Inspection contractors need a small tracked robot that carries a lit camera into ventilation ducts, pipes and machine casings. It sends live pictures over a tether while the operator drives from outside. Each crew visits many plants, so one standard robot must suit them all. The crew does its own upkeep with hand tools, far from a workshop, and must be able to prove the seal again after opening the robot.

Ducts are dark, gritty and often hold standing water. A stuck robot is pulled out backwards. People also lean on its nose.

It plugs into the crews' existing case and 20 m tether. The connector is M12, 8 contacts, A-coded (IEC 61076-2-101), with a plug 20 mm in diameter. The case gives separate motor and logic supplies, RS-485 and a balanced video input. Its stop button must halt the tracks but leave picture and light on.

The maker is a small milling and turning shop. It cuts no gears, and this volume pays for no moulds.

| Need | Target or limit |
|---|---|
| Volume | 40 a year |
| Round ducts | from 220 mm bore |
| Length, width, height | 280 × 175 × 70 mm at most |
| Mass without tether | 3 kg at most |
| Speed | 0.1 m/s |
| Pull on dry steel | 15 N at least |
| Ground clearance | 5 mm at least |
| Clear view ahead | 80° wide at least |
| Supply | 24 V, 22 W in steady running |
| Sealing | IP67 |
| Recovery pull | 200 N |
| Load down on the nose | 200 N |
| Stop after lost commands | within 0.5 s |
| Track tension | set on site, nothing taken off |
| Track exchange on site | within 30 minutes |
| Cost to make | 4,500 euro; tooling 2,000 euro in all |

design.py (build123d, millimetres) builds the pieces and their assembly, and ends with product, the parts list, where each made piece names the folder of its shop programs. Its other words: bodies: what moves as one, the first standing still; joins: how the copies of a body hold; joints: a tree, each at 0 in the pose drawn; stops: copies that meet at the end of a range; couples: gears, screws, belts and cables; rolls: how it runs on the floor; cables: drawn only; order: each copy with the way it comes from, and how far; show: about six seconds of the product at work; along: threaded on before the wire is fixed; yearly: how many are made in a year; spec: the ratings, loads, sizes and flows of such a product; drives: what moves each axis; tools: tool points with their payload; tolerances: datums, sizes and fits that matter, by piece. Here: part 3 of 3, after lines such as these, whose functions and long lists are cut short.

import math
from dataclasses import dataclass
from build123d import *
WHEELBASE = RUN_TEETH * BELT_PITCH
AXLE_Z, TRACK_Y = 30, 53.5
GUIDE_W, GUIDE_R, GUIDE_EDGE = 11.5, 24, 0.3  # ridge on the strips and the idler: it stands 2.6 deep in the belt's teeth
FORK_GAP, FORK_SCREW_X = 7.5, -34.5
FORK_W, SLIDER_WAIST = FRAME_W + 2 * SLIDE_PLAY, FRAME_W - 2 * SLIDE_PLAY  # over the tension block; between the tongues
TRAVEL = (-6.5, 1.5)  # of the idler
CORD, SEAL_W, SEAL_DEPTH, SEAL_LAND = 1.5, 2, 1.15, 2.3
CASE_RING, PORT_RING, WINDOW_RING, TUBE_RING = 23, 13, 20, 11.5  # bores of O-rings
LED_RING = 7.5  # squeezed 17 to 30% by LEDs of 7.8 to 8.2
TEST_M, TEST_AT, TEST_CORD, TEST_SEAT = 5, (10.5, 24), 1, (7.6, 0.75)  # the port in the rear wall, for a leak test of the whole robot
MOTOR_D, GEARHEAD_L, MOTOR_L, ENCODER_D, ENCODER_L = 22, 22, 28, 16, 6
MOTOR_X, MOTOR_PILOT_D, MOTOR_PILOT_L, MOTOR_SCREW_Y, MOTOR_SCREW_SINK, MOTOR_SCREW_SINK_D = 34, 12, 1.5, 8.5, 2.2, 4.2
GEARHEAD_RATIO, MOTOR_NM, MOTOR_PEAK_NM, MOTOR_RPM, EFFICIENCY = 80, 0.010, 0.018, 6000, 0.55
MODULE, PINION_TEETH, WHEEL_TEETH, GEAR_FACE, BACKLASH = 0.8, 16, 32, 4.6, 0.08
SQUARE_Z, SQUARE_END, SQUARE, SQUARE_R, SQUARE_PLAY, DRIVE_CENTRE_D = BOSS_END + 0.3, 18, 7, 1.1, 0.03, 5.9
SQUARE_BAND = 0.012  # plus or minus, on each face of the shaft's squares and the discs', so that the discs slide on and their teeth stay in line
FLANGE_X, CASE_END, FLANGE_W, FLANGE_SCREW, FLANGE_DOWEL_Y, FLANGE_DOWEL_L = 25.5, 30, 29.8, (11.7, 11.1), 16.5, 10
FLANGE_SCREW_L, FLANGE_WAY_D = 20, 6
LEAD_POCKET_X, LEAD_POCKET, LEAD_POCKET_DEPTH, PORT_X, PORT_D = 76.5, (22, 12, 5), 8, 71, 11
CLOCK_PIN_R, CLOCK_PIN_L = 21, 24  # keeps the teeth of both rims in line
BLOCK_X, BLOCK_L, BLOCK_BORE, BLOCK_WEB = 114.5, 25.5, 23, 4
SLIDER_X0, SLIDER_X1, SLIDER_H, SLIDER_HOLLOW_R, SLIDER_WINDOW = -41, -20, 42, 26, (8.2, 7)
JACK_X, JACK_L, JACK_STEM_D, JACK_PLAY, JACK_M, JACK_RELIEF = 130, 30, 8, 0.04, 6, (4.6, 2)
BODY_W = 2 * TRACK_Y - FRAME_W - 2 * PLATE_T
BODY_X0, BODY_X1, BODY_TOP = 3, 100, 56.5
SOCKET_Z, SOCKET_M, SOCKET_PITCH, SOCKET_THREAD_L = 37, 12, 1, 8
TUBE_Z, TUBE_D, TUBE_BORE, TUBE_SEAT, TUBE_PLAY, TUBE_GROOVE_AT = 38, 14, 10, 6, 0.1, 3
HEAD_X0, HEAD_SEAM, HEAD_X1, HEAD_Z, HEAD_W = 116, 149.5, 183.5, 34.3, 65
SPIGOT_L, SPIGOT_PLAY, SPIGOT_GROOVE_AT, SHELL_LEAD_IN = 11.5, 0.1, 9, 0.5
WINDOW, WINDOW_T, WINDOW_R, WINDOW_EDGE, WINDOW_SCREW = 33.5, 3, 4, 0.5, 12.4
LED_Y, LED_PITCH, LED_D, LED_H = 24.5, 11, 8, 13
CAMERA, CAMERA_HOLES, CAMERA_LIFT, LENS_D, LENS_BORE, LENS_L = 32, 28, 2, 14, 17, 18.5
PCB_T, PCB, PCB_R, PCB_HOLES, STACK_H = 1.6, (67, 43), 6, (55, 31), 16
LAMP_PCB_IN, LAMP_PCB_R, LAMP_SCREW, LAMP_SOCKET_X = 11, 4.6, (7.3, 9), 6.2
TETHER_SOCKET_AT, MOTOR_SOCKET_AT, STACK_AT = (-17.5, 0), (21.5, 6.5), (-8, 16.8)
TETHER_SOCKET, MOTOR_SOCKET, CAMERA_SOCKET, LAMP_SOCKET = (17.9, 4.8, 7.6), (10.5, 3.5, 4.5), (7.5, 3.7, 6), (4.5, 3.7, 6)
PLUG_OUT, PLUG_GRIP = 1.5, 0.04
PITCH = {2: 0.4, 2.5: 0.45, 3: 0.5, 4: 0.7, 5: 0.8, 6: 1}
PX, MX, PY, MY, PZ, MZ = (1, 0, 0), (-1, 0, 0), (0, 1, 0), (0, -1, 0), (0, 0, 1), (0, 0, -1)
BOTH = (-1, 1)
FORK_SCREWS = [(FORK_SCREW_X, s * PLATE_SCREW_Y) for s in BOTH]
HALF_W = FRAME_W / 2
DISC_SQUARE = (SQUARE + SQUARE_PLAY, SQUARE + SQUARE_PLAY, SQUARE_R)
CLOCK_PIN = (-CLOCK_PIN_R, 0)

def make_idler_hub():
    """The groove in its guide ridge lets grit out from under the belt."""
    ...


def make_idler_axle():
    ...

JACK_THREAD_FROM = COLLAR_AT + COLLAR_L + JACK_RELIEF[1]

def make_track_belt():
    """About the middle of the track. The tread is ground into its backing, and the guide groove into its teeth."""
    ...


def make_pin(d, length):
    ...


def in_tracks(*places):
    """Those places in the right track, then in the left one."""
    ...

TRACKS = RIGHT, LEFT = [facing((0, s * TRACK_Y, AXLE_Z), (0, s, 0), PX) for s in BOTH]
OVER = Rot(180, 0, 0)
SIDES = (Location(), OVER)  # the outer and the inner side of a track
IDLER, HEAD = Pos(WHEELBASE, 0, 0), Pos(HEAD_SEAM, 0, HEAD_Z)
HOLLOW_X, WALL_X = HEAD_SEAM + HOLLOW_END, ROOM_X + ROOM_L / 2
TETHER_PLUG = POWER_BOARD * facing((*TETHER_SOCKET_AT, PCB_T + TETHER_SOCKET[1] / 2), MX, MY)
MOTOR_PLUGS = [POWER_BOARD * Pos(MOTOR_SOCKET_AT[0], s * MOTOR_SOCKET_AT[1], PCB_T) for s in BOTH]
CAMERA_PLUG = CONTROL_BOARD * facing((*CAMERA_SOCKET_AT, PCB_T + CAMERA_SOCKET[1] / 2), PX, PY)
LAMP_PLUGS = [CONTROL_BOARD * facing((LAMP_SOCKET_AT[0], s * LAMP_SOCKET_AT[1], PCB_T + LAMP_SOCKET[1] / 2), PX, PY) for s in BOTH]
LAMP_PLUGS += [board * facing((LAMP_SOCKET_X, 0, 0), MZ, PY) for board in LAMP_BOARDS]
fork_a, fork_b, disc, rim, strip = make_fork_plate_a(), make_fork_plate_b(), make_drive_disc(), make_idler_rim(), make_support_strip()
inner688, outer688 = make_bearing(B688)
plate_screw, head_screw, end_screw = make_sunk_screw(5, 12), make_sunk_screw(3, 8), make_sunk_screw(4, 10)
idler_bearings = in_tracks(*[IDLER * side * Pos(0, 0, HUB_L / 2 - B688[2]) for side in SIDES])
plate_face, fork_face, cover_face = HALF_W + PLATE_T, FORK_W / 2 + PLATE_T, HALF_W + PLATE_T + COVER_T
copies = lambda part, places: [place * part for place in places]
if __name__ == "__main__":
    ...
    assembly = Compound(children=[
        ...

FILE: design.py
        *copies(fork_b, [RIGHT * IDLER * OVER * Pos(0, 0, FORK_W / 2), LEFT * IDLER * Pos(0, 0, FORK_W / 2)]),  # Fork plate B
        *copies(plate_screw, in_tracks(*[IDLER * Pos(x, y, fork_face) for x, y in [*FORK_SCREWS, (0, 0)]])),  # Outer fork screw
        *copies(plate_screw, in_tracks(*[IDLER * OVER * Pos(x, y, fork_face) for x, y in [*FORK_SCREWS, (0, 0)]])),  # Inner fork screw
        *copies(make_idler_axle(), in_tracks(IDLER)),  # Idler axle
        *copies(inner688, idler_bearings),  # Idler bearing inner
        *copies(outer688, idler_bearings),  # Idler bearing outer
        *copies(make_idler_hub(), in_tracks(IDLER)),  # Idler hub
        *copies(rim, in_tracks(*[IDLER * side * Pos(0, 0, GUIDE_W / 2) for side in SIDES])),  # Idler rim
        *copies(make_pin(2, CLOCK_PIN_L), in_tracks(IDLER * Pos(*CLOCK_PIN, -CLOCK_PIN_L / 2))),  # Clocking pin
        *copies(make_track_belt(), in_tracks(Pos(WHEELBASE / 2, 0, 0))),  # Track belt
    ])


# ======================================================================== product
def made(name, material, finish, **more):
    return {name: {"folder": name.lower().replace(" ", "_"), "material": material, "finish": finish, **more}}


def bought(name, what, **more):
    return {name: {"bought": what, **more}}


def thread(male, d, start, end, pitch=0):
    return {"male": male, "d": d, "pitch": pitch or PITCH[d], "from": list(start), "to": list(end)}


ALU, STAINLESS, HARD_STAINLESS, BRONZE = "aluminium 6061-T6", "stainless steel 303", "stainless steel 420", "phosphor bronze"
TOUGH_STEEL = "alloy steel 42CrMo4"  # as sold, at 30 HRC
GREY, CHAMPAGNE, RED, DARK, COPPER = (f"{colour} anodised aluminium" for colour in ("#8488a0", "#c9c0b0", "#b00808", "#4c4f4e", "#b5573c"))
A2 = {"material": "stainless steel 304", "finish": "stainless steel"}
BLACK_A2 = {**A2, "finish": "blackened steel"}
BEARING_STEEL = {"material": HARD_STAINLESS, "finish": "stainless steel"}  # the idler's bearings have two rubber seals; the drive's are open, in the gears' grease
GEAR_STEEL = {"material": "steel C45", "finish": "steel"}  # only the teeth are hard, so the supplier finishes bores and hubs
SPRING_STAINLESS = {"material": "stainless spring steel 301", "finish": "stainless steel"}
NITRILE = {"material": "rubber NBR", "finish": "black rubber"}
NYLON = {"material": "PA6", "finish": "white plastic"}
GEARMOTOR = "DC motor 22 mm, 24 V 8 W, with 80:1 planetary gearhead and magnetic encoder"

PIECES = {
    **made("Body", ALU, GREY), **made("Lid", ALU, CHAMPAGNE),
    **made("Head bracket right", ALU, COPPER), **made("Head bracket left", ALU, COPPER), **made("Cable tube", ALU, GREY),
    **made("Head rear", ALU, GREY), **made("Head front", ALU, CHAMPAGNE), **made("Window", "PC", "#bcc4e2 clear"),
    **made("Power board", "FR4", "green"), **made("Control board", "FR4", "green"), **made("Lamp board", "FR4", "green"),
    **made("Outer plate right", ALU, GREY), **made("Outer plate left", ALU, GREY),
    **made("Inner plate right", ALU, GREY), **made("Inner plate left", ALU, GREY),
    **made("Side cover right", ALU, DARK), **made("Side cover left", ALU, DARK),
    **made("Fork plate A", ALU, GREY), **made("Fork plate B", ALU, GREY),
    **made("Motor housing", ALU, GREY), **made("Motor flange", ALU, GREY), **made("Gear case", ALU, GREY), **made("Gear cap", ALU, GREY),
    **made("Pinion bush", BRONZE, "bronze"), **made("Pinion shaft", TOUGH_STEEL, "steel"), **made("Drive shaft", HARD_STAINLESS, "stainless steel"),
    **made("Drive disc", ALU, RED), **made("End washer", STAINLESS, "stainless steel"),
    **made("Tension block", ALU, GREY), **made("Support strip", "HDPE", "#8f93aa plastic"),
    **made("Jack screw", STAINLESS, "stainless steel", threads=[thread(True, JACK_M, (0, 0, JACK_THREAD_FROM), (0, 0, JACK_L))]),
    **made("Jack wheel", ALU, RED),
    **made("Slider", ALU, GREY, threads=[thread(False, JACK_M, (SLIDER_X0, 0, 0), (-SLIDER_HOLLOW_R, 0, 0))]),
    **made("Idler axle", STAINLESS, "stainless steel"), **made("Idler hub", ALU, GREY), **made("Idler rim", ALU, RED),

    **bought("Track belt", "timing belt HTD 544-8M, 25 wide, with 3 mm rubber backing; tread and guide groove ground to order", material="rubber CR", finish="#3c3c3c rubber"),
    **bought("Gearmotor", GEARMOTOR, grams=96, finish="stainless steel",
             threads=[thread(False, 2, (0, s * MOTOR_SCREW_Y, 0), (0, s * MOTOR_SCREW_Y, -4.5)) for s in BOTH]),
    **bought("Gearmotor shaft", GEARMOTOR, grams=2, finish="steel"),
    **bought("Bevel pinion", "stock bevel pinion of a 2:1 pair, module 0.8, 16 teeth, teeth induction-hardened to 52 HRC, bore 5 H7, hub with pin hole", **GEAR_STEEL),
    **bought("Bevel wheel", "stock bevel gear of a 2:1 pair, module 0.8, 32 teeth, teeth induction-hardened to 52 HRC, hub faced off, bore 12 H7 with two flats", **GEAR_STEEL),
    **bought("Wheel shim", "shim washer 10 x 12 x 0.3", **SPRING_STAINLESS), **bought("Bearing shim", "shim washer 13 x 15 x 0.2", **SPRING_STAINLESS),
    **bought("Pinion ring", "round wire snap ring DIN 7993 A7", material="spring steel", finish="steel", flexible=True),
    **bought("Pinion pin", "slotted spring pin ISO 8752, 1.5 x 8", **SPRING_STAINLESS),
    **bought("Drive bearing inner", "ball bearing 6700, open, 10 x 15 x 3", **BEARING_STEEL, grams=0.6),
    **bought("Drive bearing outer", "ball bearing 6700, open, 10 x 15 x 3", **BEARING_STEEL, grams=0.8),
    **bought("Idler bearing inner", "BEARING 688", **BEARING_STEEL), **bought("Idler bearing outer", "BEARING 688", **BEARING_STEEL),
    **bought("Lip seal", "double-lip shaft seal 10 x 14 x 3, NBR", **NITRILE),
    **bought("Lid seal", "O-ring 75 x 1.5, NBR", **NITRILE), **bought("Head seal", "O-ring 55 x 1.5, NBR", **NITRILE),
    **bought("Pocket O-ring", "O-ring 22 x 1.5, NBR", **NITRILE), **bought("Cap O-ring", "O-ring 26 x 1, NBR", **NITRILE),
    **bought("Tube O-ring", f"ORING {TUBE_RING}x{CORD}"), **bought("Window O-ring", f"ORING {WINDOW_RING}x{CORD}"),
    **bought("Port O-ring", f"ORING {PORT_RING}x{CORD}"), **bought("Case O-ring", f"ORING {CASE_RING}x{CORD}"),
    **bought("LED O-ring", f"ORING {LED_RING}x{CORD}"), **bought("Test O-ring", f"ORING {TEST_M}x{TEST_CORD}"),
    **bought("Lead sleeve", "grommet sleeve 9.5 x 11 x 16", material="silicone", finish="grey rubber"),
    **bought("Tube sleeve", "grommet sleeve 8.5 x 10 x 33.5", material="silicone", finish="grey rubber"),
    **bought("Bridge heat pad", "self-adhesive thermal gap pad 12 x 20 x 1", material="silicone", finish="grey rubber"),
    **bought("Tether socket", "M12 power and data inlet socket, 24 V 2 A, 8 contacts, IP67, with O-ring and flying leads", material="brass C360", finish="chrome", grams=14,
             threads=[thread(True, SOCKET_M, (0, 0, 0), (0, 0, -SOCKET_THREAD_L), SOCKET_PITCH)]),
    **bought("Recovery eye", "eye bolt M4, stainless", material="stainless steel 304", finish="stainless steel", threads=[thread(True, 4, (0, 0, 0), (0, 0, -7))]),
    **bought("Camera", "board camera 32 x 32, 5 V 0.6 W, M12 lens of 100 degrees", finish="black plastic", grams=14),
    **bought("Camera spacer", "spacer sleeve 2.2 x 4 x 2", **NYLON),
    **bought("LED", "LED 8 mm, white, diffused, 3.1 V 30 mA", material="PC", finish="#f4c8f8 plastic"),
    **bought("Board spacer", "hexagon spacer M3 x 16, male-female", material="brass C360", finish="brass",
             threads=[thread(True, 3, (0, 0, 0), (0, 0, -6)), thread(False, 3, (0, 0, STACK_H), (0, 0, STACK_H - 7))]),
    **bought("Stack header", "pin header 2 x 8, 2.54 mm pitch, 13 high", material="PA6", finish="black plastic"),
    **bought("Stack socket", "socket strip 2 x 8, 2.54 mm pitch, 8.5 high", material="PA6", finish="black plastic"),
    **bought("Inlet socket", "JST PH header, 8 ways, 2 A", **NYLON), **bought("Inlet plug", "JST PH plug, 8 ways, 2 A", **NYLON),
    **bought("Motor socket", "JST ZH header, 6 ways, 1 A", **NYLON), **bought("Motor plug", "JST ZH plug, 6 ways, 1 A", **NYLON),
    **bought("Camera socket", "JST ZH header, 4 ways, 1 A", **NYLON), **bought("Camera plug", "JST ZH plug, 4 ways, 1 A", **NYLON),
    **bought("Lamp socket", "JST ZH header, 2 ways, 1 A", **NYLON), **bought("Lamp plug", "JST ZH plug, 2 ways, 1 A", **NYLON),
    # The window screws go in dry, onto their sleeves: thread lock would craze the polycarbonate.
    **bought("Window screw", "ISO7380 M3x6", **A2), **bought("Window sleeve", "spacer sleeve 3.2 x 4.5 x 1.5", **A2),
    # The other screws, the tether socket and the eye, which is set flat, go in with a removable thread lock.
    **bought("Lid screw", "ISO10642 M5x12", **{**A2, "finish": "#1a38a8 paint"}),
    **bought("Plate screw", "ISO10642 M5x12", **BLACK_A2), **bought("Outer fork screw", "ISO10642 M5x12", **BLACK_A2),
    **bought("Inner fork screw", "ISO10642 M5x12", **A2), **bought("Test plug", f"ISO7380 M{TEST_M}x6", **A2),
    **bought("Cover screw", "ISO10642 M5x8", **BLACK_A2),
    **bought("Bracket screw", "ISO10642 M4x12", **A2), **bought("Head screw", "ISO10642 M4x10", **A2),
    **bought("Shell screw", "ISO10642 M3x8", **A2), **bought("Strip screw", "ISO10642 M3x8", **A2),
    **bought("Mounting screw", "ISO4762 M4x45", **A2), **bought("Flange screw", f"ISO4762 M3x{FLANGE_SCREW_L}", **A2), **bought("Board screw", "ISO4762 M3x6"),
    **bought("Gearhead screw", "ISO4762 M2x5"), **bought("Camera screw", "ISO4762 M2x8"), **bought("Lamp screw", "ISO4762 M2x6"),
    **bought("Gear cap screw", "ISO10642 M2x6", **A2), **bought("End screw", "ISO10642 M4x10", **A2),  # 1.5 N m on an end screw clamps its disc with 1900 N

    # Dowels are m6 in reamed holes, drawn size on size; each but the clocking pin, which carries no load, is shut in at both ends.
    **bought("Plate dowel", "ISO2338 3x10", **A2), **bought("Flange dowel", f"ISO2338 3x{FLANGE_DOWEL_L}", **A2), **bought("Body dowel", "ISO2338 3x16", **A2),
    **bought("Stop pin", "ISO2338 4x10", **A2), **bought("Clocking pin", f"ISO2338 2x{CLOCK_PIN_L}", **A2),
    **bought("Thrust washer", "plain thrust washer 8 x 14 x 1, acetal", material="acetal (POM)", finish="white plastic"),
    **bought("Friction ring", f"ORING {JACK_STEM_D}x{CORD}"),
}


def of(n, **pieces):
    """The copies in track n (1 right, 2 left) of pieces of which each track has so many."""
    return [f"{name.replace('O_ring', 'O-ring').replace('_', ' ')}-{(n - 1) * count + k + 1}" for name, count in pieces.items() for k in range(count)]


def numbered(name, count):
    return [f"{name}-{k + 1}" for k in range(count)]


def put(copies, way=None, travel=30):
    return {"put": copies, "from": list(way), "travel": travel} if way else {"put": copies}


DRIVE_RATIO = WHEEL_TEETH / PINION_TEETH
AT_PULLEY = GEARHEAD_RATIO * DRIVE_RATIO * EFFICIENCY
PULLEY_SPEED = MOTOR_RPM * 6 / (GEARHEAD_RATIO * DRIVE_RATIO)  # degrees a second: 0.1 m/s
JACK_LEAD = -PITCH[JACK_M] / 360  # mm of the slider for a degree of the right-handed screw
SLACK = -5 / JACK_LEAD
BODIES, JOINS, JOINTS, COUPLES, STOPS, DRIVES, TRACK_STEPS = {"chassis": []}, [], [], [], [], [], []

for n, side, s in ((1, "right", -1), (2, "left", 1)):
    out, inward, y = (0, s, 0), (0, -s, 0), s * TRACK_Y
    up, down = (0, 0, -s), (0, 0, s)  # the track's own Y, and against it
    one = lambda name: f"{name}-{n}"
    outer, inner = (lambda name: f"{name}-{2 * n - 1}"), (lambda name: f"{name}-{2 * n}")
    outer_plate, inner_plate, cover = f"Outer plate {side}-1", f"Inner plate {side}-1", f"Side cover {side}-1"
    outer_fork, inner_fork = (one("Fork plate A"), one("Fork plate B"))[::-s]
    plate_screws, strip_screws = of(n, Plate_screw=4), of(n, Strip_screw=4)
    through_chamber = [[-19, 0, 0], [0, 25 * s, 0]]

    BODIES[f"{side} pulley"] = of(n, Drive_shaft=1, Bevel_wheel=1, Wheel_shim=1, Drive_bearing_inner=2, Drive_disc=2, End_washer=2, End_screw=2)
    BODIES[f"{side} pinion"] = of(n, Gearmotor_shaft=1, Pinion_shaft=1, Bevel_pinion=1, Pinion_pin=1, Pinion_ring=1)
    BODIES[f"{side} jack"] = of(n, Jack_screw=1, Jack_wheel=1)
    BODIES[f"{side} fork"] = of(n, Slider=1, Stop_pin=2, Fork_plate_A=1, Fork_plate_B=1, Outer_fork_screw=3, Inner_fork_screw=3, Idler_axle=1, Idler_bearing_inner=2)
    BODIES[f"{side} idler"] = of(n, Idler_hub=1, Idler_rim=2, Clocking_pin=1, Idler_bearing_outer=2)

    pressed = [(dowel, one("Motor housing")) for dowel in of(n, Plate_dowel=2, Body_dowel=2)] + [(dowel, one("Motor flange")) for dowel in of(n, Flange_dowel=2)]
    pressed += [(outer("Lip seal"), one("Gear cap")), (inner("Lip seal"), one("Gear case")), (one("Pinion bush"), one("Gear case"))]
    pressed += [(part, one("Drive shaft")) for part in of(n, Bevel_wheel=1, Drive_bearing_inner=2)] + [(one("Pinion pin"), part) for part in of(n, Bevel_pinion=1, Pinion_shaft=1)]
    pressed += [(pin, one("Slider")) for pin in of(n, Stop_pin=2)]
    pressed += [(ring, one("Idler hub")) for ring in of(n, Idler_rim=2, Clocking_pin=1, Idler_bearing_outer=2)]
    pressed += [(one("Jack wheel"), one("Jack screw")), (one("Lead sleeve"), "Body-1")]
    JOINS += [[a, b, "press"] for a, b in pressed] + [[one("Pinion ring"), one("Pinion shaft"), "snap"]]

    JOINTS += [
        {"name": f"{side} track", "type": "hinge", "on": "chassis", "moves": f"{side} pulley", "at": [0, y, AXLE_Z], "axis": PY},
        {"name": f"{side} motor", "type": "hinge", "on": "chassis", "moves": f"{side} pinion", "at": [MOTOR_X, y, AXLE_Z], "axis": PX},
        {"name": f"{side} jack", "type": "hinge", "on": "chassis", "moves": f"{side} jack", "at": [BLOCK_X, y, AXLE_Z], "axis": PX,
         "range": sorted(t / JACK_LEAD for t in TRAVEL), "holds_by": [one("Friction ring"), one("Jack wheel")]},
        {"name": f"{side} tension", "type": "slide", "on": "chassis", "moves": f"{side} fork", "at": [WHEELBASE + FORK_SCREW_X, y, AXLE_Z], "axis": PX, "range": TRAVEL},
        {"name": f"{side} idler", "type": "hinge", "on": f"{side} fork", "moves": f"{side} idler", "at": [WHEELBASE, y, AXLE_Z], "axis": PY},
    ]
    COUPLES += [
        {"follows": f"{side} motor", "drive": f"{side} track", "ratio": -s * DRIVE_RATIO, "between": [one("Bevel pinion"), one("Bevel wheel")]},
        *[{"follows": f"{side} idler", "drive": f"{side} track", "between": [pick("Idler rim"), pick("Drive disc")], "belt": one("Track belt")} for pick in (outer, inner)],
        {"follows": f"{side} tension", "drive": f"{side} jack", "ratio": JACK_LEAD, "between": [one("Slider"), one("Jack screw")]},
    ]
    STOPS += [{"joint": f"{side} tension", "at": end, "between": [inner("Stop pin"), inner_plate]} for end in TRAVEL]
    DRIVES += [{"joint": f"{side} track", "by": [one("Gearmotor"), one("Gearmotor shaft")], "speed": PULLEY_SPEED,
                "rated": round(MOTOR_NM * AT_PULLEY, 2), "peak": round(MOTOR_PEAK_NM * AT_PULLEY, 2)}]

    TRACK_STEPS += [
        {"group": f"{side} gearmotor", "steps": [
            put(of(n, Motor_flange=1)), put(of(n, Flange_dowel=2), PX), put(of(n, Gearmotor=1, Gearmotor_shaft=1), PX), put(of(n, Gearhead_screw=2), MX)]},
        {"group": f"{side} pinion", "steps": [put(of(n, Pinion_shaft=1)), put(of(n, Bevel_pinion=1), MX), put(of(n, Pinion_pin=1), up)]},
        {"group": f"{side} shaft", "steps": [
            put(of(n, Drive_shaft=1)), put(of(n, Bevel_wheel=1), out), put(of(n, Wheel_shim=1), out),
            put([outer("Drive bearing inner"), outer("Drive bearing outer")], out), put([inner("Drive bearing inner"), inner("Drive bearing outer")], inward)]},
        {"group": f"{side} cap", "steps": [put(of(n, Gear_cap=1)), put(of(n, Cap_O_ring=1), inward), put([outer("Bearing shim")], inward)]},
        {"group": f"{side} drive", "steps": [
            put(of(n, Gear_case=1)), put(of(n, Pinion_bush=1), PX), {"put": [f"@{side} pinion"], "path": through_chamber},
            put(of(n, Pinion_ring=1), PX), put([inner("Bearing shim")], out), put([f"@{side} shaft"], out, 40), put([f"@{side} cap"], out), put(of(n, Gear_cap_screw=3), out),
            *[put([pick(name)], way) for pick, way in ((outer, out), (inner, inward)) for name in ("Lip seal", "Drive disc", "End washer", "End screw")],
            put([outer("Case O-ring")], PX)]},
        {"group": f"{side} motor unit", "steps": [
            put(of(n, Motor_housing=1)), put(of(n, Plate_dowel=2), out), put(of(n, Body_dowel=2), inward), put([inner("Case O-ring")], MX),
            put([f"@{side} gearmotor"], MX, 70), put([f"@{side} drive"], MX), put(of(n, Flange_screw=4), PX, 75), put(of(n, Pocket_O_ring=1), inward)]},
        {"group": f"{side} tensioner", "steps": [
            put(of(n, Jack_screw=1)), put(of(n, Thrust_washer=1), MX), put(of(n, Tension_block=1), MX), put(of(n, Friction_ring=1), MX), put(of(n, Jack_wheel=1), MX),
            put(of(n, Slider=1), PX), put([outer("Stop pin")], out), put([inner("Stop pin")], inward)]},
        {"group": f"{side} idler wheel", "steps": [
            put(of(n, Idler_hub=1)), put(of(n, Clocking_pin=1), out), put([outer("Idler rim")], out), put([inner("Idler rim")], inward),
            put([inner("Idler bearing inner"), inner("Idler bearing outer")], inward), put(of(n, Idler_axle=1), out, 40),
            put([outer("Idler bearing inner"), outer("Idler bearing outer")], out)]},
        {"group": f"{side} track unit", "steps": [
            put([inner_plate]), put([f"@{side} motor unit"], out), put([f"@{side} tensioner"], out), put(plate_screws[2:], inward),
            put([inner_fork], inward), put([f"@{side} idler wheel"], out), put(of(n, Inner_fork_screw=3), inward),
            put([outer("Support strip")], down), put(strip_screws[:2], down), put([inner("Support strip")], up), put(strip_screws[2:], up),
            put([outer_plate], out), put(plate_screws[:2], out), put([outer_fork], out), put(of(n, Outer_fork_screw=3), out),
            put(of(n, Track_belt=1), out, 45)]},  # with the fork run back it has 13 mm of slack, and goes on one end after the other
        put(of(n, Port_O_ring=1), out), put([f"@{side} track unit"], out), put(of(n, Mounting_screw=4), out, 55),
        {"put": of(n, Lead_sleeve=1), "path": [[0, -18 * s, 0], [0, 0, 35]]},
        put([cover], out), put(of(n, Cover_screw=4), out),
    ]

JOINS += [[socket, "Power board-1", "solder"] for socket in ["Inlet socket-1", "Stack header-1", *numbered("Motor socket", 2)]]
JOINS += [[socket, "Control board-1", "solder"] for socket in ["Stack socket-1", "Camera socket-1", *numbered("Lamp socket", 2)]]
JOINS += [[part, f"Lamp board-{n}", "solder"] for n in (1, 2) for part in [f"Lamp socket-{n + 2}", *of(n, LED=3)]]
JOINS += [["Bridge heat pad-1", "Body-1", "glue"], ["Tube sleeve-1", "Cable tube-1", "press"]]
JOINS += [[f"{kind} plug-{k + 1}", f"{kind} socket-{k + 1}", "press"] for kind, count in (("Inlet", 1), ("Motor", 2), ("Camera", 1), ("Lamp", 4)) for k in range(count)]

ORDER = [
    *[{"group": f"lamp {n}", "steps": [put([f"Lamp board-{n}"]), put([f"Lamp socket-{n + 2}"], MX)]} for n in (1, 2)],
    {"group": "nose", "steps": [
        put(["Head front-1"]), put(numbered("LED O-ring", 6), MX, 40), put(numbered("LED", 6), MX, 45),  # each dome opens its own greased O-ring
        put(["@lamp 1"], MX, 40), put(["@lamp 2"], MX, 40), put(numbered("Lamp screw", 4), MX, 40),  # the boards go over the leads, which are soldered only now
        put(["Lamp plug-3", "Lamp plug-4"], MX),
        put(["Window O-ring-1"], PX), put(["Window-1"], PX), put(numbered("Window sleeve", 4), PX), put(numbered("Window screw", 4), PX)]},
    {"group": "head", "steps": [
        put(["Head rear-1"]), put(["Head seal-1"], PX), put(numbered("Camera spacer", 4), PX), put(["Camera-1"], PX), put(numbered("Camera screw", 4), PX),
        put(["@nose"], PX, 40), put(numbered("Shell screw", 2), MZ)]},
    {"group": "tube", "steps": [put(["Cable tube-1"]), put(["Tube O-ring-1"], MX), put(["Tube O-ring-2"], PX), put(["Tube sleeve-1"], PX, 40)]},
    {"group": "power", "steps": [put(["Power board-1"]), put(["Inlet socket-1", "Stack header-1", *numbered("Motor socket", 2)], PZ)]},
    {"group": "control", "steps": [put(["Control board-1"]), put(["Camera socket-1", *numbered("Lamp socket", 2)], PZ), put(["Stack socket-1"], MZ)]},
    put(["Body-1"]), put(["Tether socket-1", "Recovery eye-1"], MX), put(["@tube"], PX), put(["@head"], PX),
    put(["Head bracket right-1"], MY), put(of(1, Bracket_screw=2, Head_screw=2), MY),
    put(["Head bracket left-1"], PY), put(of(2, Bracket_screw=2, Head_screw=2), PY),
    *TRACK_STEPS,
    put(["Bridge heat pad-1"], PZ, 50), put(["@power"], PZ, 50), put(numbered("Board spacer", 4), PZ, 50),
    {"put": ["Inlet plug-1"], "path": [[-8, 0, 0], [0, 0, 45]]}, put(numbered("Motor plug", 2), PZ, 45),
    put(["@control"], PZ), put(numbered("Board screw", 4), PZ),
    {"put": ["Camera plug-1", *numbered("Lamp plug", 2)], "path": [[7, 0, 0], [0, 0, 25]]},
    put(["Lid seal-1"], PZ), put(["Lid-1"], PZ), put(numbered("Lid screw", 4), PZ),
    put(["Test O-ring-1"], MX), put(["Test plug-1"], MX),  # after the leak test: 0.2 bar through the port, held for five minutes
]


def wire(d, finish, *points):
    return {"d": d, "finish": finish, "through": [["chassis", list(at), list(way)] for at, way in points]}


def mouth(plug, size, along=0):
    return tuple((plug * Pos(along, 0, size[2] + PLUG_OUT)).position)


MOTOR_TAIL = MOTOR_X + GEARHEAD_L + MOTOR_L
# Supply, through the tether and its M12 socket, from the operator's case (3 A fuse, latching stop button):
#   +24 V motors   pin 5, 1.3 A at peak: fuse F1 and diode D1, then the bridges. The stop button opens this core only.
#   +24 V logic    pin 7, 0.1 A: fuse F2 and diode D2, then the 5 V converter U1. Pins 6 and 8 are the returns.
#   +5 V           from U1, 0.35 of 0.5 A: microcontroller, RS-485 link, video driver, camera, lamps and both encoders.
# Right and left motor: bridges U2 and U3 (DRV8871, limited to 0.64 A, braking by shorting), by the six-core ribbons at J2 and J3,
#   which also bring the encoders' two channels to the microcontroller. Its watchdog brakes both 0.3 s after the last command.
# Camera: four-core lead to J2 of the control board. Lamps: two-core leads to J3 and J4, dimmed by Q1.
# Video: U3 of the control board drives pins 1 and 2 as a balanced 100 ohm pair, to a differential receiver in the operator's case.
#   Neither core is a return, so the 1 V that the motors drop in the returns of a 20 m tether is common to both and cancels.
# Pins 3 and 4 are the RS-485 pair. The tether's contacts are clipped into their plug inside the body;
#   the other plugs pass through their wire ways whole. Each lead is drawn by its shortest way, without its service loop
CORES = ("white", "brown", "green", "yellow", "grey", "pink", "blue", "red")
CABLES = [wire(1.1, f"{colour} plastic", ((BODY_X0 + SOCKET_THREAD_L, 1.2 * (3.5 - k), SOCKET_Z), PX), ((BODY_X0 + SOCKET_THREAD_L + 4.2, 1.5 * (3.5 - k), SOCKET_Z - 6), MZ),
               (mouth(TETHER_PLUG, TETHER_SOCKET, 2 * (k - 3.5)), PX)) for k, colour in enumerate(CORES)]
CABLES += [wire(1.2, "grey plastic", ((MOTOR_TAIL + 1.5, s * (TRACK_Y - ENCODER_D / 2), AXLE_Z), (0, -s, 0)),
                ((LEAD_POCKET_X + 2, s * (TRACK_Y - HALF_W + 2), AXLE_Z), MX), ((PORT_X, s * (BODY_W / 2 - 1), AXLE_Z), (0, -s, 0)),
                ((PORT_X, s * (MOTOR_SOCKET_AT[1] + 6), AXLE_Z + 0.6), (0, -s, 0)), (mouth(plug, MOTOR_SOCKET), MZ)) for s, plug in zip(BOTH, MOTOR_PLUGS)]
CABLES += [wire(2.2, "black rubber", ((HEAD_SEAM + SPIGOT_L + CAMERA_LIFT - 4, 0, HEAD_Z), MX), ((HOLLOW_X, 0, TUBE_Z), MX), ((WALL_X, 0, TUBE_Z), MX),
                (mouth(CAMERA_PLUG, CAMERA_SOCKET), MX))]
CABLES += [wire(1.4, "red plastic", (mouth(lamp, LAMP_SOCKET), MX), ((HEAD_SEAM + 4, s * (LED_Y - LAMP_SOCKET_X - 1), HEAD_Z), MX),
                ((HOLLOW_X, s * 2.2, TUBE_Z), MX), ((WALL_X + 1, s * 2.2, TUBE_Z), MX), (mouth(plug, LAMP_SOCKET), MX))
           for s, plug, lamp in zip(BOTH, LAMP_PLUGS, LAMP_PLUGS[2:])]


def square_faces(across, ends):
    """The four faces of a drive square, at those ends of the shaft."""
    return [{"at": [s * across / 2 * a, s * across / 2 * b, end * (SQUARE_Z + SQUARE_END) / 2], "place": SQUARE_BAND}
            for end in ends for a, b in ((1, 0), (0, 1)) for s in BOTH]


product = {
    "name": "Tracked visual inspection robot",
    "yearly": 40,
    "pieces": PIECES,
    "bodies": BODIES,
    "joins": JOINS,
    "joints": JOINTS,
    "couples": COUPLES,
    "stops": STOPS,
    "drives": DRIVES,
    "cables": CABLES,
    "order": ORDER,
    "tolerances": {"Drive shaft": {"features": square_faces(SQUARE, BOTH)}, "Drive disc": {"features": square_faces(DISC_SQUARE[0], [1])}},
    "rolls": {"along": PX, "wheels": [["right track", "Drive disc-1"], ["left track", "Drive disc-3"]]},
    "tools": [{"on": "Window-1", "at": [HEAD_X1 + WINDOW_T, 0, HEAD_Z], "payload_kg": 0}],
    "show": [
        {"move": {"right jack": SLACK, "left jack": SLACK}, "seconds": 0.6},
        {"move": {"right jack": 0, "left jack": 0}, "seconds": 0.8},
        {"light": True, "seconds": 0.4},
        {"move": {"roll": 280}, "seconds": 2.8, "steady": True},
        {"move": {"roll": 280}, "seconds": 0.4},
        {"move": {"roll": 130}, "seconds": 1.5, "steady": True},
    ],
    "spec": {"size": [252, 155, 60], "grams": 2750, "volts": 24, "watts": 22, "ip": 67,
             "loads": [{"on": "Recovery eye-1", "newtons": 200, "way": MX}, {"on": "Head front-1", "newtons": 200, "way": MZ}]},
}
